We build small machining centres with a BT30 spindle and now change tools by hand.
We want an armless, umbrella-type tool magazine that bolts beside the spindle and brings the tools to it.

1. **Tools.** Eight BT30 tools, each up to 3 kg and 60 mm across. Four heavy ones may hang side by side with the other places empty.
2. **Spindle.** It orients, and rises 80 mm to leave a tool. Above the gauge line it is 100 mm across for 60 mm, then 130 mm across up to 110 mm. Above that, the head's near face stands 90 mm from the spindle axis.
3. **Parked.** Nothing within 140 mm of the spindle axis. Chips and coolant from the cut must stay off the parked tapers.
4. **Position.** Each tool stops within 0.2 mm of the spindle axis.
5. **Grip.** No tool may come loose in motion. Parting a tool from its place may load the spindle with 120 N at most.
6. **Time.** Each approach or return within 1.5 s; the next tool within 1 s; the opposite tool within 2 s.
7. **Supplies.** Air at 5 to 7 bar, 24 V DC, 230 V, and one spare axis on the control. If electricity fails, the approach must stop.
8. **Mounting.** Four M12 screws, 300 mm wide by 140 mm high, on our bracket. Its face is 340 x 190 mm and stands 60 mm off the machine.
9. **Size.** Parked, at most 660 mm long, 440 mm deep and 550 mm high. At most 45 kg without tools, and liftable by crane.
10. **Care.** Coolant mist and chips all day. Greasing every three months at most, with the covers on.
11. **Business.** 300 a year. A middle-priced option: cost matters, but not above reliability.

**Design reasoning**

**1. What the tools and the spindle ask**

Eight tools weigh 8 x 3 x 9.81 = 235 N. Four neighbours on a circle of 160 mm radius have a summed arm of 2.61 x 160 = 418 mm, so they tilt the disc with 29.4 N x 0.418 m = 12 N m. The drive must also turn 8 x 3 x 0.16² = 0.61 kg m2 of tools, about 0.68 with the disc.

**2. Carry the disc in a straight line**

A swinging magazine saves the rails, but its tools travel on an arc. With a 400 mm arm, about what the envelope holds, the path bends by 23² / (2 x 400) = 0.66 mm over the last 23 mm. A pocket that centres the tool has only 0.1 mm of play each side. So the disc travels straight.

**3. Circle and stroke**

The gripper tails set the station circle. They reach 70 mm inward and 31 mm sideways. At 160 mm radius, half the pitch there is 90 x tan 22.5° = 37 mm; at 145 mm it is 31 mm and neighbours all but touch. Tools 60 mm across then sweep 190 mm, inside a guard of 198.5 mm inner radius.

The shut door reaches 204.5 mm from the disc axis. With the stations at 160 mm, a parked gap of 140 mm needs 184.5 mm of travel. I take 200 mm, which leaves 155.5 mm.

**4. Hold the tool without an actuator**

Two spring-loaded fingers enter the BT30 groove, and the holder itself spreads them. They are hardened C45, 5.8 mm thick, on hardened bushes. One 54 N spring pushes their tails apart. The pocket in the disc, 46.2 mm wide, centres the 46 mm flange, and a 15.9 mm key in the 16.1 mm drive slot keeps its angle.

With springs of 101 N, parting a dry tool would take about 190 N, well over the 120 N allowed. At 54 N it takes 190 x 54 / 101 = 102 N. The cost is grip: I estimate that, without friction, a 3 kg tool starts to leave at 60 x 54 / 101 = 32 N, little more than its weight, where the stronger springs would hold it up to 60 N. Powered clamps would hold harder, but need eight actuators or a release at the change position.

**5. Turn by the shorter way**

A Geneva drive is cheap, but the opposite tool is four steps away: 4 s at the permitted 1 s each. A servo on the spare axis goes there in one move. At 180 degrees/s with 0.25 s ramps, 180 degrees takes 1.25 s and one station 0.5 s.

The ramps need 0.68 x 12.6 = 9 N m. The 400 W servo gives 1.27 N m through a 40:1 planetary reducer. At 40:1 the load's inertia at the motor is 0.68 / 40² = 4.3 kg cm2, under eight times the rotor's 0.56. At 20:1 it would be thirty times.

The shaft runs in two sealed 6006 bearings, 49 mm apart. The 12 N m puts about 250 N on each.

**6. Air for two end positions**

The slide needs only "back" and "forward", so a ball screw and a second servo would buy nothing. A 32 mm cylinder gives 804 mm² x 0.6 = 483 N out at 6 bar. At 5 bar it still pulls 346 N back, against an estimated need of 250 N. Its stroke is 205 mm, so buffered stop screws end the travel, not the piston.

Two size 20 rails stand 140 mm apart with four blocks. One rail would take the disc's overhang as a twist. The 5/3 valve has a closed middle: without current it shuts in the air on both sides.

**7. A door that the stroke opens**

The guard travels with the disc and has a mouth 140 mm wide for the 130 mm flange. A sector door closes it. A fixed cam holds back a roller on the door while the carriage leaves, and turns the door 56 degrees; a spring shuts it. This needs no second cylinder, and the opening is tied to the stroke.

The door's spring stands 98 mm above the gauge line, under the head at 110 mm. The motor shield passes the head by 8 mm. The home pin on the disc passes the 100 mm nose by 5.6 mm, so a nose 115 mm across would strike it.

**8. Castings for the two bodies, sheet for the covers**

- **Frame and carriage:** sand-cast A356, stress-relieved, milled and painted. The frame cut from solid would start as 396 x 280.5 x 52 mm, or 15.6 kg. At 300 a year, sand patterns suit better than die-casting tools. They ask for draft, fillets and about 3 mm of stock on milled faces.
- **Hood, guard, door, cable-chain brackets:** 304 sheet, laser-cut, folded or rolled; welded where they form covers. It stands coolant without paint.
- **Disc, hub, bearing housing, flanges, lifting bracket:** 6061, turned or milled, anodised.
- **Cam, keys, fingers, bushes:** hardened C45, because they rub.
- **Door rings:** turned acetal, which runs without grease.

**9. Bought parts**

Rails and blocks, cylinder, valve, servo, reducer, bellows coupling, bearings, locknuts, drag chain, sensors, connectors, lifting eye and screws.

**Order of assembly**

1. Bolt the cam and the rails with their blocks to the frame. Fit the grease nipples, the forward stop, and the cylinder with its bracket, rod joint and back stop.
2. Fit the drive lug, reducer, coupling and servo to the carriage. Hang its ledge on both lower blocks, hold it down and tighten.
3. Fit the chain tray, and the service plate with valve and terminal box.
4. On the bench, build shaft and bearings into their housing. Add the door between its rings, then the guard, then the door's spring.
5. Bolt this unit under the carriage. Tighten the coupling's lower screw through the side hole and plug it.
6. Clamp the cables, key on the hub, and bolt up the disc with its grippers.
7. Cycle it with one-sided load. Then fit shield, hood, port plugs, lifting bracket with its eye, and label.

**Check against the brief**

Two changes called for below, the hand valve for the cylinder's air and a stiffer lower corner of the hood's left panel, are still missing from the model that follows, and they must be in it before release.

| Need | Verdict |
|---|---|
| 1. Eight tools, 3 kg, 60 mm | Met for space: 62 mm between neighbours, 8.5 mm to the guard. One-sided load to be tested |
| 2. Spindle's room | Met: 5 mm round the flange, 5.6 mm at the home pin, 8 mm at the head. Risen 80 mm, the nose clears the passing pull studs by 8.6 mm |
| 3. Parked gap 140 mm | Met: 155.5 mm |
| 3. Clean tapers | To be tested: closed above and around, but open below, and the door ends 30 mm above the guard's rim |
| 4. Within 0.2 mm | To be tested, and at risk: 5 arcminutes of backlash is ±0.12 mm at 160 mm, and the pocket adds ±0.1 mm. The control therefore ends every turn from the same side, going 1 degree too far and back where it must, which removes most of the first |
| 5. No loose tool | To be tested: at 0.25 m/s a tool carries 0.09 J; leaving takes an estimated 0.21 J, where springs of 101 N would ask 0.4 J |
| 5. At most 120 N | To be tested: an estimated 48 to 53 N when oiled, and 190 x 54 / 101 = 102 N when dry, at the cost of grip |
| 6. Stroke 1.5 s | To be tested: 0.8 s at 250 mm/s, plus starting and cushioning |
| 6. Next tool 1 s, opposite 2 s | Met by calculation: 0.5 s, or 0.6 s with the degree too far and back, and 1.25 s |
| 7. Supplies | Met by estimate: at 5 bar the cylinder pulls 346 N where about 250 N is needed, and the air fittings bear 10 bar; 24 V controls; 230 V servo on the one spare axis |
| 7. Stop without electricity | To be tested: the shut-in air is springy |
| 7. Safe to reach in after the stop | Missed: the shut-in air can still move the slide after the supply is off, so one hand valve must vent both cylinder lines together before anyone reaches in. The emptied cylinder would next dash off unthrottled and could fling a tool, so its first stroke must run on slowly rising air. To be worked out: room for the valve and its tees under the side cover, a handle within reach from outside, and that first stroke, as the solenoid valve's pilots need some pressure before they shift it |
| 8. Mounting | Met: four M12 on 300 x 140 mm. The guard and its open door reach at most 35 mm behind the pads, inside the bracket's 60 mm; the host should use angled cable plugs there |
| 9. Size | Met: 591 x 400 x 512 mm, where 660 x 440 x 550 mm is allowed |
| 9. Mass 45 kg | Met by estimate: 39 kg without holders |
| 9. Crane | Met by calculation: one M8 eye for 140 kg stands over the estimated centre of mass, on a 15 mm bracket. Eyes on the frame itself would sit 104 mm behind that centre; the unit would hang tilted and could crush a hand that levels it at the host's bracket. The eye pulls 113 mm ahead of the frame's rear edge, the two M8 screws hold 9 mm ahead of it: 39 x 9.81 x 113 / (2 x 9) = 2400 N each, where a screw of class 8.8 bears about 21 000 N. Its 13.5 mm of thread in the cast frame carries 2400 / (3.14 x 8 x 13.5) = 7 N/mm2 in shear, and even untempered A356 yields only at about 45. Without air the slide can roll and take the centre of mass along, so for every lift a headless M6 x 40 screw with a red tag tied round its thread, supplied loose, goes into the frame's lower edge and blocks the guard. It must come out before the air is turned on. A cap screw would not go in, as its 10 mm head fouls the guard by 0.5 mm |
| 10. Chips and mist | To be tested: rubber flaps shut the window while the slide is back, and the blocks have wipers |
| 10. Greasing | Access met with the slide out: left blocks through two ports, right ones from below with a hose, grippers through the open mouth. The three-month interval is to be tested |
| 11. 300 a year, middle price | Processes chosen for that number; not costed, so parts and working hours must be priced before release |

Trade-offs, the last two still open:

- The disc has no brake, so the control may advance the slide only with the servo on and in position.
- The grippers depend on oil, and fingers, springs and buffers wear. Their life isn't shown; an endurance test must set when to change them.
- The window weakens the hood's left side; a welded lintel stiffens it, but its lower corner still gives. The panel needs a folded edge there, clear of the door's spring.

design.py (build123d, millimetres) builds the pieces and their assembly, and ends with product, the parts list, where each made piece names the folder of its shop programs. Its other words: bodies: what moves as one, the first standing still; joins: how the copies of a body hold; joints: a tree, each at 0 in the pose drawn; stops: copies that meet at the end of a range; couples: gears, screws, belts and cables; followers: pushed along until they touch; springs: their two ends; order: each copy with the way it comes from, and how far; show: about six seconds of the product at work; stands: false if it is held, hung or bolted down; mounted: what a wall, door or bench holds; bends: pressed aside as the other moves; part_of: the larger machine; limbs: a latch, tab or flap that bends as part of its piece; carries: the load of its use; yearly: how many are made in a year; spec: the ratings, loads, sizes and flows of such a product; drives: what moves each axis; tools: tool points with their payload; unit: two parts of one bought reducer or screw; harnesses: wires and cables with their ends, holds and runs, cut to length. Part 1 of 4:

FILE: design.py
import math

from build123d import *


# Umbrella tool magazine for eight BT30 holders. The datum is the disc's axis at the guard's lower rim, with the slide back; the spindle stands at -x.

STROKE = 200
STATIONS = 8
SHEET, STOUT_SHEET = 1.5, 2  # covers; door top and brackets
BEND_R = 2  # inside every fold

# Hood, side cover, lifting bracket and label
HOOD_L, HOOD_D, HOOD_H = 400, 324, 282
HOOD_LEFT, HOOD_LOW = -190, 173
HOOD_RIGHT, HOOD_TOP, BACK = HOOD_LEFT + HOOD_L, HOOD_LOW + HOOD_H, HOOD_D / 2
FACET_D, FACET_H = 56, 112
HOOD_LIP = 40  # return fold under the front; the door's spring passes behind it
HOOD_PLAY, HOOD_HOLE_D = 1, 6.5  # the weldment's room round frame and service plate, shimmed at its right screws; its screw holes
WINDOW_W, WINDOW_H, WINDOW_R = 132, 273, 6  # the carriage's nose leaves the left panel here
LINTEL_L, LINTEL_W, LINTEL_T = 208, 30, 3  # welded in over the window, it makes a channel with the roof
GREASE_PORT_D, PORT_PLUG_HEAD, PORT_PLUG_DEEP = 20, (24, 1.5), 8.7  # a grease gun reaches the left blocks here with the slide out
SIDE_L, SIDE_D, SIDE_H = 176, 140, 204
SIDE_CUT_L, SIDE_CUT_H = 52, 58  # sloping corner
SIDE_LOW = HOOD_TOP - SHEET - SIDE_H
LIFT_AT, LIFT_T = (38, 47), 15  # the eye stands over the centre of mass with the slide back; its bracket's thickness
LIFT_SCREW_XS, LIFT_SCREW_Y = (-12, 88), 151
TRANSIT_X = -139  # hole for the loose headless M6 x 40 screw that blocks the guard during a lift; a head would foul the skirt
LABEL_L, LABEL_W, LABEL_R, LABEL_T = 108, 54, 4, 0.3
LABEL_IN, LABEL_DOWN = 8, 13  # from the facet's left and upper edges

# Two rubber flaps shut the window while the machine cuts; the motor shield parts them
FLAP_T, FLAP_GAP, FLAP_SWING = 1.5, 1, 85
FLAP_ZS = (SHEET, WINDOW_H + 4)  # from the hood's lower edge; the top laps the panel
FLAP_BAR_W, FLAP_BAR_BACK = 12, 3  # clamp bars, set back from the window's edges
FLAP_SCREWS, FLAP_SCREW_UP, FLAP_SCREW_PITCH = 4, 35, 75  # the lowest clears the carriage's deck

# Guard and sector door
GUARD_D, GUARD_H = 400, 155
GUARD_TOP_T = 3  # bears the magazine when it is set down on its guard
GUARD_NOTCH_W, GUARD_PIN_ANGLE = 12, 22.5  # ways in to the housing's screws; two pins locate the guard, and with it the home sensor
MOUTH_W = 140  # lets in a spindle nose or cartridge flange of 130
DOOR_R, DOOR_W, DOOR_LOW = 203, 156, 30  # inside of its skirt, width, lower edge
DOOR_EYE_R, DOOR_SECTOR = 90, 58  # ring round the bearing housing; angle at which the leaf spreads from it
DOOR_SWING, DOOR_SPARE = 56, 2  # by the cam; further to its stop
DOOR_RING_D, DOOR_RING_SLEEVE, DOOR_RING_T = 124, 110, 2  # acetal pivot rings
DOOR_RING_PLAY, DOOR_PLAY = 0.8, 0.25  # on the diameter and on each face: the rings swell when warm and wet
DOOR_Z = GUARD_H + DOOR_RING_T + DOOR_PLAY
DOOR_TOP = DOOR_Z + STOUT_SHEET
LIP_Z = DOOR_TOP + DOOR_PLAY + DOOR_RING_T
LEVER_R, LEVER_ANGLE, LEVER_W = 128, 86, 32  # roller on the shut door
ROLLER = (6, 19, 6, 10.2)  # sealed 626: bore, outside, width, inner ring
POST_D, POST_H, POST_SPIGOT, POST_NECK, POST_GROOVE_Z, POST_GROOVE_W = 8, 12, 6, 4, 7.5, 4  # spring and stop posts
STOP_POST_R, STOP_POST_ANGLE = 78, -25
SPRING_POST_R, SPRING_POST_ANGLE, SPRING_EAR_W = 110, -88, 24  # on an ear of the shut door
DOOR_SPRING = (1.3, 12, 175, 150, 100)  # wire, outside, fitted and free length over its hooks, coils; 11 N shut, 33 N open at 266 long
DOOR_SPRING_ANGLE = 9
CAM_T, CAM_L, CAM_NOSE_R = 5, 120, 10
CAM_SCREW_STEPS, CAM_SCREW_Y = (15, 60, 105), 150  # from its striking edge

# Frame casting
FRAME_LEFT, FRAME_RIGHT, FRAME_TOP = HOOD_LEFT + SHEET, HOOD_RIGHT - SHEET - HOOD_PLAY, HOOD_TOP - SHEET
FRAME_FACE, FRAME_SILL, FRAME_FLOOR, FRAME_BACK = 120, 140, 150, 160  # y of the rim, the lower strip and both sides of the wall
FRAME_RIM, FRAME_HEAD, FRAME_RIB = 16, 18, 28  # left rim, top rim, rail ribs
DRAFT, CAST_R, CAST_STOCK = 2, 4, 3  # pockets, fillets and machining stock of the castings
# The host's stand-off bracket, no larger than the pads' outline and 60 or more deep, leaves room behind for the guard and the plugs
PAD_XS, PAD_W, PAD_L, PAD_H = (-142, 158), 44, 190, 5  # mounting pads, each with two M12 and a dowel hole 8 H7
LAND_ZS, SOCKET_BOSS, SOCKET_SPOT = (252, 441), 30, (25, 2)  # land for the service plate; boss behind the sockets and spot face under them
EARTH_X, EARTH_Z, EARTH_BOSS = -22, 412, 22  # bare boss for the host's bonding lead, M6
RELIEF_W, RELIEF_R, SEAT_R = 34, 6, 5.5  # milled room for the rod joint and the stop's nut; corners of the bracket's seat
HOOD_SCREW_Y = 148

# Profile rails, size 20, with square blocks
RAIL_L, RAIL_W, RAIL_H, RAIL_PITCH, RAIL_HOLES, RAIL_SINK = 380, 20, 17.5, 60, 7, 8.5
RAIL_X, RAIL_Y, RAIL_ZS = 10, 118, (222, 362)  # middle, seat, heights
RAIL_CAP_D, RAIL_CAP_T = 9.5, 2.2  # flush over the screws, so that no chips lie under the wipers
RAIL_SEAT_W, RAIL_SHOULDER = RAIL_W + 2, 3  # raised seats; datum edge under the lower rail
BLOCK_L, BLOCK_W, BLOCK_H, BLOCK_HOLES = 77.5, 44, 30, (36, 32)
BLOCK_XS = (74, 154)  # a key passes the carriage's nose to the first row of screws
NIPPLE_UP, NIPPLE_THREAD, LONG_NIPPLE_H = BLOCK_H - 6, 5.5, 22  # M6 grease nipples, whose heads stand clear of the carriage's wall

# ISO 15552 cylinder, bore 32, with its bracket, rod joint, lug and stops
CYLINDER_STROKE, CYLINDER_OUT = 205, 2  # the stops end the travel, not the piston
CYLINDER_L, CYLINDER_SQ, CYLINDER_CAP, CYLINDER_SCREWS, CYLINDER_COLLAR = 94 + CYLINDER_STROKE, 47, 28, 32.5, 30
CYLINDER_X, CYLINDER_Y, CYLINDER_Z = 79, 122, 283  # middle of its front face
ROD_SHOULDER, ROD_THREAD, ROD_PITCH = 26, 22, 1.25
BRACKET_T, BRACKET_FRONT, BRACKET_FOOT, BRACKET_DOWN, BRACKET_UP = 16, 26, 27, 37, 55  # from the cylinder's axis
BRACKET_SCREW_UPS, BRACKET_SINK, BRACKET_PLAY = (-29, 47), 2, 0.1
STOP_BACK, STOP_UP = 8, 33  # stop screws from the cylinder's axis
STOP_FLATS, STOP_HEAD, STOP_L, STOP_POCKET = 17, 6, 20, (11.5, 4)
BUFFER_D, BUFFER_T = 9, 5  # 70 Shore A; stands proud, and gives until the lug meets steel
STOP_SEAT_X = -176  # spot face under the forward stop's nut
LUG_X, LUG_BLADE, LUG_FOOT, LUG_ROOT_R = 30, 10, 18, 2
LUG_FOOT_XS, LUG_EAR_XS = (-5, 23), (9, 19)  # from the fork's left face
LUG_FORK_W, LUG_EAR_UPS, LUG_EAR_ROOT, LUG_TIP = 30, (26, 50), STOP_BACK - 12, STOP_BACK + 8  # from the rod's axis
LUG_SCREW_SPAN, LUG_SCREW_UPS, LUG_DOWEL_UPS = 16, (7, 42), (-7, 29)  # the dowels take the blow of the stops
JOINT_D, JOINT_NECK, JOINT_FLANGE, JOINT_FLATS, JOINT_PLAY = 24, 15, 5, 21, 0.1  # floats in the lug's fork
JOINT_GAP = LUG_BLADE + 2 * JOINT_PLAY

# Carriage casting
CARRIAGE_Y, CARRIAGE_WALL = RAIL_Y - BLOCK_H, 16  # its machined back; upright wall at the foot
CARRIAGE_LEFT, CARRIAGE_RIGHT, CARRIAGE_TOP = 20, 190, 386
DATUM_Z, DATUM_W, DATUM_H = RAIL_ZS[0] + BLOCK_W / 2, 12, 3  # ledge on its back, which lies on the reference sides of both lower blocks
DECK_Z, DECK_T, DECK_R, DECK_SLANT = 182, 14, 60, 25  # round the nose; its front edge runs back to the wall's right end
RIB_XS, RIB_T, RIB_TOP, WEB_TOP = (BLOCK_XS[0], sum(BLOCK_XS) / 2, BLOCK_XS[1]), 12, 285, 232  # the ribs stand between the rows of screws
NOSE_D, NOSE_FOOT_D, NOSE_LOW, NOSE_TOP = 96, 106, 170, 240
NOSE_FLATS, NOSE_PAD_W, KEY_HOLE_D = 98, 16, 10  # pads for the motor shield; way in to the coupling's upper screw
KEY_SPOT_D, KEY_SPOT_Y, KEY_SPOT_DOWN = 14, -45, 1  # seat of the plug on the way in to its lower screw
NOSE_BORE, NOSE_CHAMFER, SPIGOT_H, SPIGOT_PLAY = 70, 0.5, 3, 0.04  # one bore centres the bearing housing below and the reducer flange above
NOSE_CORE_D, SPIGOT_D = NOSE_BORE - 2 * CAST_STOCK, NOSE_BORE - SPIGOT_PLAY
SCREW_GRIP = 11  # wall left under the heads of the block and lug screws
SHIELD_LOW, SHIELD_H, SHIELD_FRONT, SHIELD_TAIL = 202, 241, DECK_R + 2, 14  # motor shield; it leads the deck through the flaps
SHIELD_SCREW_UPS = (8, 28)

# Index drive: servo of flange 60, planetary reducer 60 with round output on a turned flange, bellows coupling
RATIO = 40  # keeps the full disc's inertia under ten times the rotor's
FLANGE_SQ, FLANGE_SPIGOT, FLANGE_CIRCLE = 60, 50, 70
REDUCER_D, REDUCER_L, REDUCER_PLATE = 60, 90, 21  # body; length from its face; motor plate
REDUCER_SPIGOT, REDUCER_CIRCLE, REDUCER_THREAD, REDUCER_SHAFT, REDUCER_SHAFT_L = 40, 52, 8, 14, 35  # planetary 60 output with four M5
MOUNT_D, MOUNT_T, MOUNT_SINK = 94, 8, 5.5  # reducer flange; the reducer's screws are sunk above the coupling
MOUNT_CIRCLE, MOUNT_ANGLE = 82, 22.5  # its screws stand beside the motor plate, so that a straight key reaches them
REDUCER_CLAMP, KEY_PLUG_D = (9.5, 14), 8  # its clamp screw from the axis and the motor's flange; plugged hole for the key
SERVO_L, SERVO_FLANGE, SERVO_SHAFT, SERVO_OUTLETS = 100, 7.5, 14, (68, 80)
REDUCER_Z = NOSE_TOP + MOUNT_T
SERVO_Z = REDUCER_Z + REDUCER_L
COUPLING_D, COUPLING_L, COUPLING_HUB, COUPLING_Z = 55, 69, 27, 167  # its lower screw stands clear above the housing's spigot
CLAMP_SCREW_OFF, CLAMP_SCREW_IN = 18.5, 10  # coupling's screws from its axis and its ends

# Bearing unit
BEARING = (30, 55, 13, 38)  # sealed 6006: bore, outside, width, inner ring
BEARING_ZS = (84, 133)
BEARING_TOP, SPACER_L = BEARING_ZS[1] + BEARING[2], BEARING_ZS[1] - BEARING_ZS[0] - BEARING[2]
HOUSING_LOW, HOUSING_D, HOUSING_FLANGE_D, HOUSING_LIP_D, SHOULDER_D, SHOULDER_L = 81, 74, 104, 120, 49, 10
HOUSING_CIRCLE, CAP_CIRCLE, CAP_T = 86, 64, 6
CAP_GAP = 0.5  # the cap clamps the outer rings before it can meet the housing
CAP_Z = HOUSING_LOW - CAP_GAP
HOUSING_SINK, HOUSING_ROOM_D = 6.5, 62  # its screws' heads lie above the guard; room for the coupling
COLLAR_D, SHAFT_END_D, HUB_BORE = 37, 19, 25
UNDERCUT, CENTRE_D = (0.6, 2), 5  # off the diameter and wide, at ground shoulders; centre holes
LOCKNUT_H, LOCKNUT_PITCH = 12, 1.5
KEY_W, KEY_H, KEY_L, KEY_SUNK, KEY_HUB = 8, 7, 25, 4, 3.3  # DIN 6885 A, with its depths in shaft and hub

# Disc and grippers; gripper sizes run outward (u) and sideways (v) from the holder's axis
STATION_R, DISC_D, DISC_T, DISC_TOP = 160, 344, 12, 58
DISC_LOW = DISC_TOP - DISC_T
DISC_RECESS, DISC_RECESS_DEEP, DRAIN_D = (50, 107), 4, 14
POCKET_W, POCKET_SPARE = 46.2, 1.5  # its sides centre the BT30 flange, its bottom stays clear
HUB_D, HUB_T, HUB_SPIGOT, HUB_LOW, HUB_CIRCLE = 88, 12, 50, 38, 70
HUB_TOP = DISC_TOP + HUB_T
KEY_Z = (HUB_LOW + 1 + HUB_TOP) / 2
DOWEL_ANGLE, DOWEL_L = 30, 16
FINGER_T, FINGER_IN, FINGER_OUT, FINGER_TIP, FINGER_TAIL = 5.8, 15, 35, 29, -70  # ground from plate of 6
TAIL_IN, TAIL_OUT, TIP_OUT = 20, 31, 29
RIB_R, LIP_U, LIP_V, LEAD_IN = 19, 12, 15.5, 15  # rib whose crest bears on the root of the BT30 groove, its lip and entry slope
RIB_PLAY, LIP_PLAY = 0.08, 0.3  # on each flank, round the seated holder and on its way in, where only the crest rubs
PIVOT, BUSH_D, BUSH_H = (-36, 25), 12, FINGER_T + 0.1
BUSH_BORE, BUSH_PLAY = 6.1, 0.04
BUSH_SEAT_D, BUSH_SEAT_DEEP, BUSH_SPIGOT_H, BUSH_SPIGOT_PLAY = 8, 2.2, 1.8, 0.03  # a spigot at each end locates the bush in the disc and the key on the bush
FINGER_PIN, FINGER_PIN_D, FINGER_PIN_L, FINGER_PIN_UP = (-50, 25), 4, 16, 5.5  # grooved stop pin, and how far it stands out of the disc
FINGER_HOLE, FINGER_HOLE_D, FINGER_SWING = (FINGER_PIN[0], FINGER_PIN[1] + 0.75), 6, (-1, 7)  # only an empty gripper closes onto its pins
FINGER_SPRING, FINGER_SPRING_U = (1.6, 12, 2 * TAIL_IN, 51, 12), -63  # wire, outside, fitted and free length, coils; 54 N
TAB_W, TAB_U, TAB_T, TAB_ROOT_R = 15.9, -16.6, 2, 3.5  # orientation key in the BT30 drive slot, under the spindle's dogs of 8
BRIDGE_W = 18  # its button-head screws stay under the spindle's face
GROOVE_Z = DISC_TOP + FINGER_T / 2
RING_RS, RING_SCREW_R = (60, 84), 68  # station ring
TICK_R, TICK_L, TICK_W, TICK_STEP = 75, 14, 0.3, 3  # engraved as deep as they are wide
HOME_R, HOME_ANGLE, HOME_Z, HOME_GAP = 135, -22.5, 125, 1  # sensor's face over the home pin
SENSOR_HOLE, SENSOR_NUT_H = 12.5, 4  # for an M12 sensor
HOME_PIN_FLATS, HOME_PIN_H, HOME_PIN_STUD = 12, HOME_Z - HOME_GAP - DISC_TOP, DISC_T - 1

# BT30 holder
BT_GAUGE_D, BT_TAPER_L, BT_FLANGE_D, BT_ROOT_D, BT_GROOVE_W, BT_GROOVE_DOWN, BT_SLOT_W, BT_SLOT_FLOOR = 31.75, 48.4, 46, 38, 8, 13.6, 16.1, 16.3
BT_FLANK = math.tan(math.radians(30))
CREST, LIP_CREST = (BT_GROOVE_W / 2 - (BT_FLANGE_D / 2 - RIB_R) * BT_FLANK - play for play in (RIB_PLAY, LIP_PLAY))  # half the height of the fingers' wedge at its crest

# Drag chain, on its side on a tray above the carriage
CHAIN_OUT, CHAIN_IN, CHAIN_R, CHAIN_PITCH = (19, 41), (15, 30), 55, 26
CHAIN_X, CHAIN_LINKS = 138, (4, 1)  # middle of the bend; straight links of the fixed and the moving run
TRAY_Z, TRAY_LEFT, TRAY_RIGHT, TRAY_H, TRAY_STEP = 393, -10, 204, 59, (44, 54)  # the shelf lies under the bend over the whole stroke
TRAY_GAP, CHAIN_LIFT = 3, 2  # the carrier passes the tray's edge and the chain's end its shelf; only the bend settles on it
TRAY_SCREW_XS = (10, 100, 190)
FIXED_RUN_Y = FRAME_FACE - STOUT_SHEET - CHAIN_OUT[0] / 2
MOVING_RUN_Y = FIXED_RUN_Y - 2 * CHAIN_R
FIXED_END_X, MOVING_END_X = (CHAIN_X - (n + 0.5) * CHAIN_PITCH for n in CHAIN_LINKS)
CHAIN_Z = TRAY_Z + STOUT_SHEET + CHAIN_LIFT + CHAIN_OUT[1] / 2
CHAIN_SCREWS = 18
CLINCH = {3: (4.2, 6.3, 1.5), 4: (5.4, 7.9, 2)}  # self-clinching nuts, hardened stainless for 304 sheet: hole, outside, height
CLAMP_STEP, CLAMP_L, CLAMP_H, CLAMP_SCREWS = 21, 12, 33, 26  # cable clamps ahead of the chain's ends
CLAMP_UP, CLAMP_BITE = -1, 0.25  # from the chain's middle; each half squeezes the jackets so far
CLAMP_GROOVES = ((-6.5, 6.2), (1, 5.4), (7.5, 4.3))  # height and diameter: motor, encoder and home cables
CARRIER_X, CARRIER_W, CARRIER_SCREWS, CARRIER_SCREW_Y = MOVING_END_X + 3, 64, 44, CARRIAGE_Y - 6.5
CARRIER_Y, CARRIER_TOP = MOVING_RUN_Y - CHAIN_OUT[0] / 2, CHAIN_Z + 22

# Air and electrics, under the side cover
G18, G18_PITCH = 9.73, 0.907  # G1/8
VALVE_X, VALVE_Z, VALVE_L, VALVE_TALL, VALVE_W = 294, 348, 80, 27, 18
VALVE_OUTLET, VALVE_EXHAUST, VALVE_SCREW, VALVE_COIL = 9.5, 16, (8, 9), VALVE_L / 2 + 25  # from its middle
ELBOW_UP, ELBOW_REACH, AIR_INLET_D = 14, 21, 16
BOX_X, BOX_Z, BOX_L, BOX_W, BOX_H, BOX_WALL, LID_T = 273, 418, 110, 62, 42, 2.5, 3  # terminal box
BOX_SCREWS, LID_SCREWS, BOX_SOCKET, BOX_STRIP, BOX_BOSS = (78, 44), (100, 52), 37, -12, 8.5
GLAND_UP, GLAND_ALONG = 28, 21
POLES, POLE_PITCH, STRIP_H = 8, 8, 6.4
SOCKET_XS, SOCKET_HOLE = (-75, -105), 16.25  # motor and encoder sockets in the frame's wall
REED_BACK, HOSE_TIE = 250, 110  # rear switch and the tie round the return hose, from the cylinder's front face
REED_SUNK = 4.8  # into the cylinder's front slot
CLIP_XS = (30, 140)  # P-clips of the home cable on the frame
TIE_MOUNT_SQ, TIE_MOUNT_H, TIE_MOUNT_Y = 19, 4.5, -16  # its tie mount on the reducer's motor plate
CLIP_REACH, CLIP_T = 11, 2.4  # from screw to cable; both leaves
CLIP_R = (CLAMP_GROOVES[2][1] + CLIP_T) / 2
SERVICE_Y, SERVICE_LAP, SERVICE_SCREW_ZS = BACK, 21, (265, 325, 395, 425)  # service plate, lapped on the frame's back
SERVICE_SCREW_X = FRAME_RIGHT - SERVICE_LAP / 2

PITCH = {3: 0.5, 4: 0.7, 5: 0.8, 6: 1, 8: 1.25, 10: 1.5, 12: 1.75}
CORE = {4: 3.3, 5: 4.2, 6: 5, 8: 6.8, 10: 8.5, 12: 10.2}
CLEAR = {3: 3.4, 4: 4.5, 5: 5.5, 6: 6.6, 8: 9}
SINK_D = 11  # counterbore for M5 and M6 cap screws
REAM_STOCK, REAM_SPARE = 0.2, 0.6
WASHER_M5, WASHER_M6 = (10, 5.3, 1), (12, 6.4, 1.6)  # ISO 7089: outside, bore, thickness
SEAL_M4, LOCK_WASHER_M6 = (9, 4.3, 0.8), (9.9, 6.1, 1.6)  # nylon; DIN 7980
PLUG_TIGHT = 0.08  # plastic caps and plugs over their holes
UP, DOWN = (Align.CENTER, Align.CENTER, Align.MIN), (Align.CENTER, Align.CENTER, Align.MAX)
LEFT, RIGHT, FRONT, REAR, BELOW, ABOVE = (-1, 0, 0), (1, 0, 0), (0, -1, 0), (0, 1, 0), (0, 0, -1), (0, 0, 1)
CUT = Mode.SUBTRACT


def polar(r, angle):
    return r * math.cos(math.radians(angle)), r * math.sin(math.radians(angle))


def circle(d, count, start=0):
    return [polar(d / 2, start + 360 * k / count) for k in range(count)]


def pair(span):
    return -span / 2, span / 2


def at(point, way):
    """A place whose z points the given way."""
    return Location(Plane(origin=point, z_dir=way, x_dir=REAR if way[0] else RIGHT))


def block(xs, ys, zs, mode=Mode.ADD):
    with Locations([tuple(sum(span) / 2 for span in (xs, ys, zs))]):
        Box(*(abs(b - a) for a, b in (xs, ys, zs)), mode=mode)


def patch(us, vs, r=0, mode=Mode.ADD):
    """A rectangle between its edges, with round corners if r is given."""
    with Locations((sum(us) / 2, sum(vs) / 2)):
        if r:
            RectangleRounded(us[1] - us[0], vs[1] - vs[0], r, mode=mode)
        else:
            Rectangle(us[1] - us[0], vs[1] - vs[0], mode=mode)


def turned(*profile, mode=Mode.ADD):
    """Revolves points of (diameter, z) about the z axis."""
    with BuildSketch(Plane.XZ) as section:
        Polygon(*[(d / 2, z) for d, z in profile], align=None)
    revolve(section.sketch, Axis.Z, mode=mode)


def hexagon(flats, z, height, mode=Mode.ADD):
    with BuildSketch(Plane.XY.offset(z)) as section:
        RegularPolygon(flats / 2, 6, major_radius=False)
    extrude(section.sketch, height, mode=mode)


def hexagon_head(flats, height):
    """Stands on z = 0, with its corners turned off at the top."""
    hexagon(flats, 0, height)
    turned((flats - 1, height), (2 * flats, height), (2 * flats, height - (flats + 1) / 2), mode=CUT)


def threaded_stud(d, length):
    """Hangs from z = 0, with a relief under the shoulder and a chamfer to below its root."""
    pitch = PITCH[d]
    turned((0, 0), (d - 1.5 * pitch, 0), (d - 1.5 * pitch, -2 * pitch), (d, -2 * pitch), (d, 0.8 * pitch - length), (d - 1.6 * pitch, -length), (0, -length))


def drilled(d, depth):
    Cylinder(d / 2, depth, align=DOWN, mode=CUT)


def tapped(d, depth):
    """A blind thread; the tap drill goes three pitches deeper."""
    drilled(d, depth)
    drilled(CORE[d], depth + 3 * PITCH[d])


def reamed(d, depth):
    """A blind fit; the drill goes a little deeper."""
    drilled(d, depth)
    drilled(d - REAM_STOCK, depth + REAM_SPARE)


def folded(plane, thickness, *corners):
    """Section of a sheet folded anticlockwise through its outer corners."""
    with BuildSketch(plane) as section:
        with BuildLine():
            FilletPolyline(*corners, radius=BEND_R + thickness)
            offset(amount=thickness, side=Side.LEFT)
        make_face()
    return section.sketch


def corners_at(sketch, *points):
    return [v for v in sketch.vertices() if any(math.dist((v.X, v.Y), p) < 0.01 for p in points)]


# Places that two pieces share
RAIL_SCREWS = [(RAIL_X + RAIL_PITCH * (k - RAIL_HOLES // 2), z) for z in RAIL_ZS for k in range(RAIL_HOLES)]
BLOCK_SCREWS = [(x + dx, z + dz) for z in RAIL_ZS for x in BLOCK_XS for dx in pair(BLOCK_HOLES[0]) for dz in pair(BLOCK_HOLES[1])]
LUG_MIDDLE, LUG_STEP_Y = LUG_X + sum(LUG_FOOT_XS) / 2, CARRIAGE_Y - CYLINDER_Y + LUG_FOOT
LUG_SCREWS, LUG_DOWELS = [(LUG_MIDDLE + x, CYLINDER_Z + up) for up in LUG_SCREW_UPS for x in pair(LUG_SCREW_SPAN)], [(LUG_MIDDLE, CYLINDER_Z + up) for up in LUG_DOWEL_UPS]
LUG_ARMS = [((0, LUG_BLADE), LUG_STEP_Y, pair(LUG_FORK_W)), (LUG_EAR_XS, LUG_EAR_ROOT, LUG_EAR_UPS)]  # fork and ear: faces, root, edges
GREASE_PORTS = [(RAIL_Y - NIPPLE_UP, z) for z in RAIL_ZS]
NOSE_PLUG_SEAT = at((-CLAMP_SCREW_OFF, KEY_SPOT_Y, COUPLING_Z + CLAMP_SCREW_IN), FRONT)
GUARD_PINS = circle(HOUSING_CIRCLE, 2, GUARD_PIN_ANGLE)
REDUCER_SCREWS, MOUNT_SCREWS = circle(REDUCER_CIRCLE, 4, 45), circle(MOUNT_CIRCLE, 4, MOUNT_ANGLE)
CARRIER_SCREW_XS = [CARRIER_X + x for x in pair(CARRIER_SCREWS)]
RIM_Z, PAD_Z = FRAME_TOP - FRAME_HEAD / 2, sum(RAIL_ZS) / 2
LEFT_SCREW_ZS, RIGHT_SCREW_ZS = (*RAIL_ZS, RIM_Z), (HOOD_LOW + 17, RAIL_ZS[0])
FLAP_HOLES = [(-FLAP_BAR_BACK - FLAP_BAR_W / 2, FLAP_SCREW_UP + k * FLAP_SCREW_PITCH) for k in range(FLAP_SCREWS)]  # from the foot of the window's front edge
STOP_Y, STOP_Z = CYLINDER_Y + STOP_BACK, CYLINDER_Z + STOP_UP
SEAT_X, SEAT_Y, SEAT_ZS = CYLINDER_X - BRACKET_T / 2, CYLINDER_Y + BRACKET_FOOT, (CYLINDER_Z - BRACKET_DOWN - SEAT_R, CYLINDER_Z + BRACKET_UP + SEAT_R)
SEAT_XS = [SEAT_X + x for x in pair(BRACKET_T + BRACKET_PLAY)]
RELIEFS = [(STOP_SEAT_X, STOP_Y + 12, STOP_Z), (LUG_X - JOINT_FLANGE - STROKE - 3, CYLINDER_Y + JOINT_D / 2 + 2, CYLINDER_Z)]  # wall, floor and middle
ROLLER_AT, ROLLER_Z = polar(LEVER_R, LEVER_ANGLE), HOOD_LOW - (CAM_T + ROLLER[2]) / 2
CAM_X, CAM_Y = math.floor(ROLLER_AT[0] - ROLLER[1] / 2), polar(LEVER_R, LEVER_ANGLE - DOOR_SWING)[1] + ROLLER[1] / 2
STOP_POST_AT, SPRING_POST_AT, HOME_AT = polar(STOP_POST_R, STOP_POST_ANGLE), polar(SPRING_POST_R, SPRING_POST_ANGLE), polar(HOME_R, HOME_ANGLE)
HOOK_REACH = (POST_NECK + DOOR_SPRING[0]) / 2  # each loop of the door's spring bears on the far side of its groove
SPRING_WAY = Vector(polar(1, DOOR_SPRING_ANGLE))
SPRING_FROM = Vector(*SPRING_POST_AT, DOOR_TOP + POST_GROOVE_Z) - SPRING_WAY * HOOK_REACH
SPRING_TO = SPRING_FROM + SPRING_WAY * DOOR_SPRING[2]
ANCHOR_AT = tuple(SPRING_TO - SPRING_WAY * HOOK_REACH)[:2]
DOWEL_AT, RING_SCREWS = polar(HUB_CIRCLE / 2, DOWEL_ANGLE), circle(2 * RING_SCREW_R, 4, 180 / STATIONS)
CABLE_ZS = [CHAIN_Z + CLAMP_UP + up for up, d in CLAMP_GROOVES]
CLIP_SCREW_Z = CABLE_ZS[2] - CLIP_REACH
SOCKETS, SOCKET_Y = list(zip(SOCKET_XS, CABLE_ZS)), FRAME_FLOOR + SOCKET_SPOT[1]


# ---------------------------------------------------------------- covers

def make_hood():
    with BuildPart() as hood:
        extrude(folded(Plane.YZ, SHEET, (BACK, HOOD_H), (FACET_D - BACK, HOOD_H), (-BACK, HOOD_H - FACET_H), (-BACK, 0), (HOOD_LIP - BACK, 0)), HOOD_L, dir=RIGHT)
        with Locations([(x - HOOD_LEFT, LIFT_SCREW_Y, HOOD_H) for x in LIFT_SCREW_XS]):
            drilled(CLEAR[8], SHEET)
    return hood.part


def inner_outline(corners, folds, play=0):
    """What fits inside a folded cover with these outer corners; the first few are its folds."""
    with BuildSketch() as outline:
        Polygon(*corners, align=None)
        offset(amount=-SHEET - play, kind=Kind.INTERSECTION)
        fillet([outline.vertices().sort_by_distance((*p, 0))[0] for p in corners[:folds]], BEND_R)
    return outline.sketch


def end_outline():
    return inner_outline([(FACET_D - BACK, HOOD_H), (-BACK, HOOD_H - FACET_H), (-BACK, 0), (BACK + SHEET, 0), (BACK + SHEET, HOOD_H)], 3)


def make_left_panel():
    with BuildPart() as panel:
        with BuildSketch(Plane.YZ):
            add(end_outline())
            patch(pair(WINDOW_W), (-WINDOW_H, WINDOW_H), WINDOW_R, CUT)
            with Locations([(y, z) for back, z in FLAP_HOLES for y in pair(WINDOW_W - 2 * back)]):
                Circle(CLINCH[4][0] / 2, mode=CUT)
            with Locations([(HOOD_SCREW_Y, z - HOOD_LOW) for z in LEFT_SCREW_ZS]):
                Circle(HOOD_HOLE_D / 2, mode=CUT)
            with Locations([(y, z - HOOD_LOW) for y, z in GREASE_PORTS]):
                Circle(GREASE_PORT_D / 2, mode=CUT)
        extrude(amount=SHEET)
    return panel.part


def make_window_lintel():
    """Origin in the middle of the edge that meets the left panel."""
    with BuildPart() as lintel:
        with BuildSketch() as outline:
            patch((0, LINTEL_W), pair(LINTEL_L))
            fillet(outline.vertices().group_by(Axis.X)[-1], 10)
        extrude(amount=LINTEL_T)
    return lintel.part


def flap_layer(edge, thickness):
    """A flap or its bar, reaching to edge; origin at the foot of the window's front edge. Turned over, it fits the rear edge."""
    with BuildPart() as layer:
        with BuildSketch(Plane.YZ):
            patch((-FLAP_BAR_BACK - FLAP_BAR_W, edge), FLAP_ZS, 3)
            with Locations(FLAP_HOLES):
                Circle(CLEAR[4] / 2, mode=CUT)
        extrude(amount=thickness / 2, both=True)
    return layer.part


def make_chip_flap():
    return flap_layer((WINDOW_W - FLAP_GAP) / 2, FLAP_T)


def make_flap_bar():
    return flap_layer(-FLAP_BAR_BACK, STOUT_SHEET)


def make_right_panel():
    with BuildPart() as panel:
        with BuildSketch(Plane.YZ):
            add(end_outline())
            patch((BACK - SIDE_D, BACK), (SIDE_LOW - HOOD_LOW, HOOD_H), mode=CUT)  # opens into the side cover
            with Locations([(HOOD_SCREW_Y, z - HOOD_LOW) for z in RIGHT_SCREW_ZS]):
                Circle(HOOD_HOLE_D / 2, mode=CUT)
        extrude(amount=SHEET)
    return panel.part


SIDE_FOLDS = [(SIDE_L, 0), (SIDE_L, SIDE_H - SIDE_CUT_H), (SIDE_L - SIDE_CUT_L, SIDE_H)]


def make_side_cover():
    with BuildPart() as cover:
        extrude(folded(Plane.XZ, SHEET, (-SHEET, 0), *SIDE_FOLDS, (-SHEET, SIDE_H)), SIDE_D, dir=FRONT)
    return cover.part


def side_outline(reach, play=0):
    left = -reach - SHEET - play
    return inner_outline([*SIDE_FOLDS, (left, SIDE_H), (left, 0)], 3, play)


def make_side_front():
    with BuildPart() as panel:
        with BuildSketch(Plane.XZ):
            add(side_outline(SHEET))
        extrude(amount=SHEET)
    return panel.part


def make_label():
    with BuildPart() as label:
        with BuildSketch():
            RectangleRounded(LABEL_L, LABEL_W, LABEL_R)
        extrude(amount=LABEL_T)
    return label.part


def make_lifting_bracket():
    """Origin under its eye; the rear edge is flush with the hood's."""
    rear = BACK - LIFT_AT[1]
    with BuildPart() as bracket:
        with BuildSketch() as outline:
            Polygon((-25, -20), (25, -20), (70, rear - 25), (70, rear), (-70, rear), (-70, rear - 25), align=None)
            fillet(outline.vertices(), 8)
        extrude(amount=LIFT_T)
        with Locations((0, 0, LIFT_T)):
            drilled(8, LIFT_T)  # M8 for the eye
        with Locations([(x - LIFT_AT[0], LIFT_SCREW_Y - LIFT_AT[1], LIFT_T) for x in LIFT_SCREW_XS]):
            drilled(CLEAR[8], LIFT_T)
    return bracket.part


def rolled(inner_r, height, start, arc):
    with BuildPart() as shell:
        with BuildSketch(Plane.XZ.rotated((0, 0, start))):
            patch((inner_r, inner_r + SHEET), (0, height))
        revolve(axis=Axis.Z, revolution_arc=arc)
    return shell.part


def make_guard_skirt():
    half = math.degrees(math.asin(MOUTH_W / (GUARD_D - 2 * SHEET)))
    return rolled(GUARD_D / 2 - SHEET, GUARD_H, half - 180, 360 - 2 * half)


def guard_top_outline():
    with BuildSketch() as outline:
        Circle(GUARD_D / 2 - SHEET)
        Circle(HOUSING_D / 2 + 0.25, mode=CUT)
        for angle in (-45, 45):
            SlotCenterToCenter(HOUSING_CIRCLE, GUARD_NOTCH_W, rotation=angle, mode=CUT)
        with Locations((-STATION_R - MOUTH_W / 2, 0)):
            SlotCenterToCenter(MOUTH_W, MOUTH_W, mode=CUT)
        with Locations(circle(HOUSING_CIRCLE, 4)):
            Circle(CLEAR[5] / 2, mode=CUT)
        with Locations(STOP_POST_AT, ANCHOR_AT):
            Circle(POST_SPIGOT / 2, mode=CUT)
        with Locations(HOME_AT):
            Circle(SENSOR_HOLE / 2, mode=CUT)
    return outline.sketch


def make_guard_top():
    with BuildPart() as top:
        extrude(guard_top_outline(), GUARD_TOP_T)
        with Locations([(*p, GUARD_TOP_T) for p in GUARD_PINS]):
            reamed(FINGER_PIN_D, GUARD_TOP_T)
    return top.part


def make_door_skirt():
    half = math.degrees(math.asin(DOOR_W / 2 / DOOR_R))
    return rolled(DOOR_R, DOOR_TOP - DOOR_LOW, 180 - half, 2 * half)


def make_door_top():
    slot_w = POST_D + 2
    spare = math.degrees((slot_w - POST_D) / 2 / STOP_POST_R)
    with BuildPart() as top:
        with BuildSketch() as outline:
            Polygon((0, 0), *[polar(2 * DOOR_R, 180 + angle) for angle in pair(DOOR_SECTOR)], align=None)
            patch((-2 * DOOR_R, 0), pair(DOOR_W), mode=Mode.INTERSECT)
            Circle(DOOR_R, mode=Mode.INTERSECT)
            Circle(DOOR_EYE_R)
            for reach, angle, width in ((LEVER_R, LEVER_ANGLE, LEVER_W), (SPRING_POST_R, SPRING_POST_ANGLE, SPRING_EAR_W)):
                with Locations(polar(reach / 2, angle)):
                    SlotCenterToCenter(reach, width, rotation=angle)
            fillet([v for v in outline.vertices() if abs(math.hypot(v.X, v.Y) - DOOR_EYE_R) < 0.01 and abs(v.Y) > 1], 10)
            Circle((DOOR_RING_SLEEVE + DOOR_RING_PLAY) / 2, mode=CUT)
            with BuildLine(mode=Mode.PRIVATE):
                track = CenterArc((0, 0), STOP_POST_R, STOP_POST_ANGLE + spare, DOOR_SWING + DOOR_SPARE - 2 * spare)
            SlotArc(track, slot_w, mode=CUT)
            with Locations(ROLLER_AT, SPRING_POST_AT):
                Circle(POST_SPIGOT / 2, mode=CUT)
        extrude(amount=STOUT_SHEET)
    return top.part


def make_door_ring():
    bore, high = HOUSING_FLANGE_D + 0.2, (LIP_Z - GUARD_H) / 2
    with BuildPart() as ring:
        turned((bore, 0), (DOOR_RING_D, 0), (DOOR_RING_D, DOOR_RING_T), (DOOR_RING_SLEEVE, DOOR_RING_T), (DOOR_RING_SLEEVE, high), (bore, high))
    return ring.part


def grooved_post(taller):
    low, high = (POST_GROOVE_Z + taller + z for z in pair(POST_GROOVE_W))
    with BuildPart() as post:
        Cylinder(POST_D / 2, POST_H + taller, align=UP)
        chamfer(post.edges().sort_by(Axis.Z)[-1], 0.5)
        Cylinder(POST_SPIGOT / 2 - 0.05, STOUT_SHEET, align=DOWN)
        turned((POST_NECK, low), (POST_D, low), (POST_D, high), (POST_NECK, high), mode=CUT)  # groove for the spring's loop
    return post.part


def make_post():
    return grooved_post(0)


def make_spring_anchor():
    """Stands on the guard and holds the spring level, clear of the door."""
    return grooved_post(DOOR_TOP - GUARD_H)


def make_roller_stud():
    seat, pin = ROLLER_Z - DOOR_TOP, ROLLER[0] - 0.01
    groove = seat + ROLLER[2]
    with BuildPart() as stud:
        turned((0, 0), (9, 0), (9, seat), (pin, seat), (pin, groove), (5, groove), (5, groove + 0.8), (pin, groove + 0.8), (pin, groove + 2), (pin - 1, groove + 2.5), (0, groove + 2.5))
        Cylinder(POST_SPIGOT / 2 - 0.05, STOUT_SHEET, align=DOWN)
    return stud.part


def make_door_cam(stock=0):
    """Its right edge holds the roller back while the carriage leaves; its front edge keeps the door open. The blank has stock on both."""
    with BuildPart() as cam:
        with BuildSketch() as outline:
            patch((-CAM_L, stock), (-stock, FRAME_BACK - CAM_Y))
            fillet(corners_at(outline, (stock, -stock), (-CAM_L, FRAME_BACK - CAM_Y)), CAM_NOSE_R)
            with Locations([(-step, CAM_SCREW_Y - CAM_Y) for step in CAM_SCREW_STEPS]):
                Circle(CLEAR[6] / 2, mode=CUT)
        extrude(amount=CAM_T)
    return cam.part


def make_motor_shield():
    half, fold = NOSE_FLATS / 2 + SHEET, BEND_R + SHEET
    roof = half - fold - SHEET
    with BuildPart() as shield:
        extrude(folded(Plane.XY, SHEET, (SHIELD_TAIL, half), (-SHIELD_FRONT, half), (-SHIELD_FRONT, -half), (SHIELD_TAIL, -half)), SHIELD_H, dir=ABOVE)
        block((-SHIELD_FRONT, SHIELD_TAIL), pair(2 * half), (SHIELD_H - fold, SHIELD_H), CUT)
        for side in (-1, 1):  # corner reliefs
            block((-SHIELD_FRONT, SHIELD_TAIL), (side * roof, side * half), (SHIELD_H - fold - SHEET, SHIELD_H), CUT)
        with BuildSketch(Plane.XZ.offset(-roof)):
            add(folded(Plane.XY, SHEET, (SHIELD_TAIL, SHIELD_H), (-SHIELD_FRONT, SHIELD_H), (-SHIELD_FRONT, 0)))
            patch((-SHIELD_FRONT, 0), (0, SHIELD_H - fold), mode=CUT)
        extrude(amount=2 * roof, dir=FRONT)
        with Locations([at((0, half, up), REAR) for up in SHIELD_SCREW_UPS]):
            drilled(CLEAR[5], 2 * half)
    return shield.part


# ---------------------------------------------------------------- frame and slide

def frame_pocket(xs, zs, front, floor):
    """A drafted pocket with a filleted floor, open to the front."""
    with BuildPart() as pocket:
        with BuildSketch(Plane.XZ.offset(-front)):
            patch(xs, zs, 3 * CAST_R)
        extrude(amount=front - floor, taper=DRAFT)
        fillet(pocket.faces().sort_by(Axis.Y)[-1].edges(), CAST_R)
    return pocket.part


def frame_casting():
    """A ribbed tray with stock on its front, its edges and its pads; the mould parts at its back."""
    front, inside, beyond, (low, high) = RAIL_Y - RAIL_SHOULDER - CAST_STOCK, FRAME_LEFT + FRAME_RIM, FRAME_RIGHT + 30, RAIL_ZS
    back, edge = Plane.XZ.offset(-FRAME_BACK), CAST_STOCK + 1
    with BuildPart() as casting:
        with BuildSketch(back):
            patch((FRAME_LEFT - edge, FRAME_RIGHT + edge), (HOOD_LOW - edge, FRAME_TOP + edge), CAST_R)
        extrude(amount=FRAME_BACK - front, taper=DRAFT / 2)
        add(frame_pocket((inside, beyond), (high + FRAME_RIB / 2, FRAME_TOP - FRAME_HEAD), front, FRAME_FLOOR), mode=CUT)
        add(frame_pocket((inside, beyond), (low + FRAME_RIB / 2, high - FRAME_RIB / 2), front, FRAME_FLOOR), mode=CUT)
        add(frame_pocket((FRAME_LEFT - 30, beyond), (HOOD_LOW - 30, low - FRAME_RIB / 2), front, FRAME_SILL), mode=CUT)
        with BuildSketch(Plane.XY.offset(low)) as ridge:  # carries the cylinder's bracket
            patch((SEAT_X - 2 * BRACKET_T, SEAT_X + 2 * BRACKET_T), (FRAME_FLOOR, FRAME_BACK))
            with Locations((SEAT_X, FRAME_FLOOR)):
                Trapezoid(2 * BRACKET_T, FRAME_FLOOR - SEAT_Y + 2, 45, rotation=180, align=(Align.CENTER, Align.MIN))
            fillet(corners_at(ridge, *[(SEAT_X + x, FRAME_FLOOR) for x in pair(2 * BRACKET_T)]), CAST_R)
        extrude(amount=high - low)
        with BuildSketch(back):  # mounting pads
            with Locations([(x, PAD_Z) for x in PAD_XS]):
                RectangleRounded(PAD_W, PAD_L, 10)
        extrude(amount=FRAME_BACK - BACK - PAD_H - CAST_STOCK, taper=10)
        with BuildSketch(back):  # land for the service plate, bosses for the sockets and the earth screw
            patch((FRAME_RIGHT - SERVICE_LAP, FRAME_RIGHT), LAND_ZS, 6)
            SlotCenterPoint((Vector(SOCKETS[0]) + Vector(SOCKETS[1])) / 2, SOCKETS[0], SOCKET_BOSS)
            with Locations((EARTH_X, EARTH_Z)):
                Circle(EARTH_BOSS / 2)
        extrude(amount=FRAME_BACK - BACK - CAST_STOCK, taper=10)
        fillet([edge for wire in casting.faces().sort_by(SortBy.AREA)[-1].inner_wires() for edge in wire.edges()], CAST_R - 1)
    return casting.part


def make_frame():
    """Drawn from the magazine's datum."""
    front, span, (low, high) = RAIL_Y - RAIL_SHOULDER, (FRAME_LEFT, FRAME_RIGHT), RAIL_ZS
    with BuildPart() as frame:
        add(frame_casting())
        # milled faces: edges, pads and shoulder; land and bosses; rim; rail seats; bracket seat; reliefs
        block(span, (front, BACK + PAD_H), (HOOD_LOW, FRAME_TOP), Mode.INTERSECT)
        block((FRAME_RIGHT - SERVICE_LAP - 2, FRAME_RIGHT), (BACK, BACK + PAD_H), (HOOD_LOW, FRAME_TOP), CUT)
        block(span, (BACK, BACK + PAD_H), (PAD_Z + PAD_L / 2 + CAST_R, FRAME_TOP), CUT)
        for zs in ((low + RAIL_SEAT_W / 2, high - RAIL_SEAT_W / 2), (high + RAIL_SEAT_W / 2, FRAME_TOP)):
            block(span, (front, FRAME_FACE), zs, CUT)
        block(span, (front, RAIL_Y), (low - RAIL_W / 2, FRAME_TOP), CUT)
        with BuildSketch(Plane.XZ.offset(-SEAT_Y)):
            patch(SEAT_XS, SEAT_ZS, SEAT_R)
        extrude(amount=SEAT_Y - front, mode=CUT)
        for x, y, z in RELIEFS:
            with BuildSketch(Plane.XZ.offset(-y)):
                patch((x, x + RELIEF_W), (z - RELIEF_W / 2, z + RELIEF_W / 2), RELIEF_R)
            extrude(amount=y - front, mode=CUT)
        # from the front: rails, chain tray, sockets
        with Locations([at((x, RAIL_Y, z), FRONT) for x, z in RAIL_SCREWS]):
            tapped(5, 13)
        with Locations([at((x, FRAME_FACE, RIM_Z), FRONT) for x in TRAY_SCREW_XS]):
            tapped(5, 12)
        with Locations([at((x, FRAME_SILL, z), FRONT) for x, z in SOCKETS]):
            drilled(SOCKET_SPOT[0], SOCKET_Y - FRAME_SILL)
            drilled(SOCKET_HOLE, BACK - FRAME_SILL)
        # in the edges: hood, door cam and transport screw, lifting bracket, forward stop
        with Locations([at((FRAME_LEFT, HOOD_SCREW_Y, z), LEFT) for z in LEFT_SCREW_ZS] + [at((FRAME_RIGHT, HOOD_SCREW_Y, z), RIGHT) for z in RIGHT_SCREW_ZS]):
            tapped(5, 12)
        with Locations([at((x, CAM_SCREW_Y, HOOD_LOW), BELOW) for x in (TRANSIT_X, *[CAM_X - step for step in CAM_SCREW_STEPS])]):
            tapped(6, 13)
        with Locations([(x, LIFT_SCREW_Y, FRAME_TOP) for x in LIFT_SCREW_XS]):
            tapped(8, 14)
        with Locations(at((FRAME_LEFT, STOP_Y, STOP_Z), LEFT)):
            drilled(10, FRAME_RIM)  # M10
        # from behind: the host's bolts and dowels, earth screw, service plate, cable clips, bracket
        with Locations([at((x, BACK + PAD_H, z), REAR) for x in PAD_XS for z in RAIL_ZS]):
            tapped(12, 24)
        with Locations([at((x, BACK + PAD_H, PAD_Z), REAR) for x in PAD_XS]):
            drilled(8, BACK + PAD_H - FRAME_FLOOR)
        with Locations(at((EARTH_X, BACK, EARTH_Z), REAR)):
            drilled(6, BACK - FRAME_FLOOR)  # M6
        with Locations([at((SERVICE_SCREW_X, BACK, z), REAR) for z in SERVICE_SCREW_ZS]):
            drilled(5, BACK - FRAME_FLOOR)  # M5
        with Locations([at((x, FRAME_BACK, CLIP_SCREW_Z), REAR) for x in CLIP_XS]):
            drilled(4, FRAME_BACK - FRAME_FLOOR)  # M4
        with Locations([at((SEAT_X, FRAME_BACK, CYLINDER_Z + up), REAR) for up in BRACKET_SCREW_UPS]):
            drilled(CLEAR[6], FRAME_BACK - SEAT_Y)
            drilled(SINK_D, BRACKET_SINK)
    return frame.part


def make_cylinder_bracket():
    """Origin in the middle of the ISO 15552 front face."""
    with BuildPart() as bracket:
        block((-BRACKET_T, 0), (-BRACKET_FRONT, BRACKET_FOOT), (-BRACKET_DOWN, BRACKET_UP))
        chamfer(bracket.edges().filter_by(Axis.X).group_by(Axis.Y)[0], 10)
        with Locations(Plane.YZ):
            drilled(CYLINDER_COLLAR, BRACKET_T)
            with GridLocations(CYLINDER_SCREWS, CYLINDER_SCREWS, 2, 2):
                drilled(CLEAR[6], BRACKET_T)
            with Locations((STOP_BACK, STOP_UP)):
                drilled(10, BRACKET_T)  # M10 for the back stop
        with Locations([at((-BRACKET_T / 2, BRACKET_FOOT, up), REAR) for up in BRACKET_SCREW_UPS]):
            tapped(6, 13)
    return bracket.part


def lug_outline():
    """Foot, fork and ear, seen along the rod."""
    foot, gap = CARRIAGE_Y - CYLINDER_Y, LUG_EAR_UPS[0] - LUG_FORK_W / 2
    with BuildSketch(Plane.YZ.offset(LUG_FOOT_XS[0])) as outline:
        patch((foot, LUG_TIP), (-LUG_FORK_W / 2, LUG_EAR_UPS[1]))
        with Locations((LUG_TIP, 0)):
            SlotCenterToCenter(2 * LUG_TIP, JOINT_NECK + 1, mode=CUT)
        with Locations((LUG_TIP, LUG_EAR_UPS[0] - gap / 2)):
            SlotCenterToCenter(2 * (LUG_TIP - LUG_STEP_Y), gap, mode=CUT)
        chamfer(outline.vertices().group_by(Axis.X)[-1], 1.5)
    return outline.sketch


def make_drive_lug():
    """A fork for the rod joint and an ear that meets both stops; origin on the fork's left face, on the rod's axis."""
    foot, width = CARRIAGE_Y - CYLINDER_Y, LUG_FOOT_XS[1] - LUG_FOOT_XS[0]
    with BuildPart() as lug:
        extrude(lug_outline(), width)
        for (left, right), root, (low, high) in LUG_ARMS:
            with BuildSketch(Plane.XY.offset(low)):
                for xs in ((left - width, left), (right, right + width)):
                    patch(xs, (root, 2 * LUG_TIP), LUG_ROOT_R)
            extrude(amount=high - low, mode=CUT)
        with Locations([at((x - LUG_X, foot, z - CYLINDER_Z), FRONT) for x, z in LUG_SCREWS]):
            tapped(6, 11)
        with Locations([at((x - LUG_X, foot, z - CYLINDER_Z), FRONT) for x, z in LUG_DOWELS]):
            reamed(6, DOWEL_L / 2 + 0.5)
    return lug.part


def make_rod_joint():
    low, high = -JOINT_FLANGE, JOINT_GAP + JOINT_FLANGE
    with BuildPart() as joint:
        turned((10, low), (JOINT_D - 1, low), (JOINT_D, low + 0.5), (JOINT_D, 0), (JOINT_NECK, 0), (JOINT_NECK, JOINT_GAP), (JOINT_D, JOINT_GAP), (JOINT_D, high - 0.5), (JOINT_D - 1, high), (10, high))
        for side in (-1, 1):
            block(pair(JOINT_D), (side * JOINT_FLATS / 2, side * JOINT_D), (JOINT_GAP, high), CUT)
    return joint.part


def make_stop_screw():
    with BuildPart() as screw:
        hexagon_head(STOP_FLATS, STOP_HEAD)
        threaded_stud(10, STOP_L)
        with Locations((0, 0, STOP_HEAD)):
            drilled(*STOP_POCKET)
    return screw.part


def make_buffer():
    with BuildPart() as buffer:
        Cylinder(BUFFER_D / 2, BUFFER_T, align=UP)
    return buffer.part


def carriage_wall(xs, ys, top):
    """An upright of the carriage, with draft."""
    with BuildPart() as wall:
        with BuildSketch(Plane.XY.offset(DECK_Z + DECK_T)):
            patch(xs, ys)
        extrude(amount=top - DECK_Z - DECK_T, taper=DRAFT / 2)
    return wall.part


def deck_edge(x):
    """y of the deck's slanting front edge."""
    return x * math.tan(math.radians(DECK_SLANT)) - DECK_R / math.cos(math.radians(DECK_SLANT))


def carriage_rib(x):
    toe, wall_y = deck_edge(x) + RIB_T, CARRIAGE_Y - CARRIAGE_WALL / 2
    with BuildPart() as rib:
        add(carriage_wall((x - RIB_T / 2, x + RIB_T / 2), (toe, wall_y), RIB_TOP))
        with BuildSketch(Plane.YZ.offset(x)):
            Polygon((toe, DECK_Z + DECK_T + RIB_T), (wall_y - RIB_T, RIB_TOP), (toe, RIB_TOP), align=None)
        extrude(amount=RIB_T, both=True, mode=CUT)
    return rib.part


def upright_corners(solid):
    """The inside corners that run upward: metal lies round most of each."""
    return [edge for edge in solid.edges() if abs((edge % 0.5).Z) > 0.95 and sum(solid.is_inside(edge @ 0.5 + Vector(p)) for p in circle(1, 12, 10)) > 7]
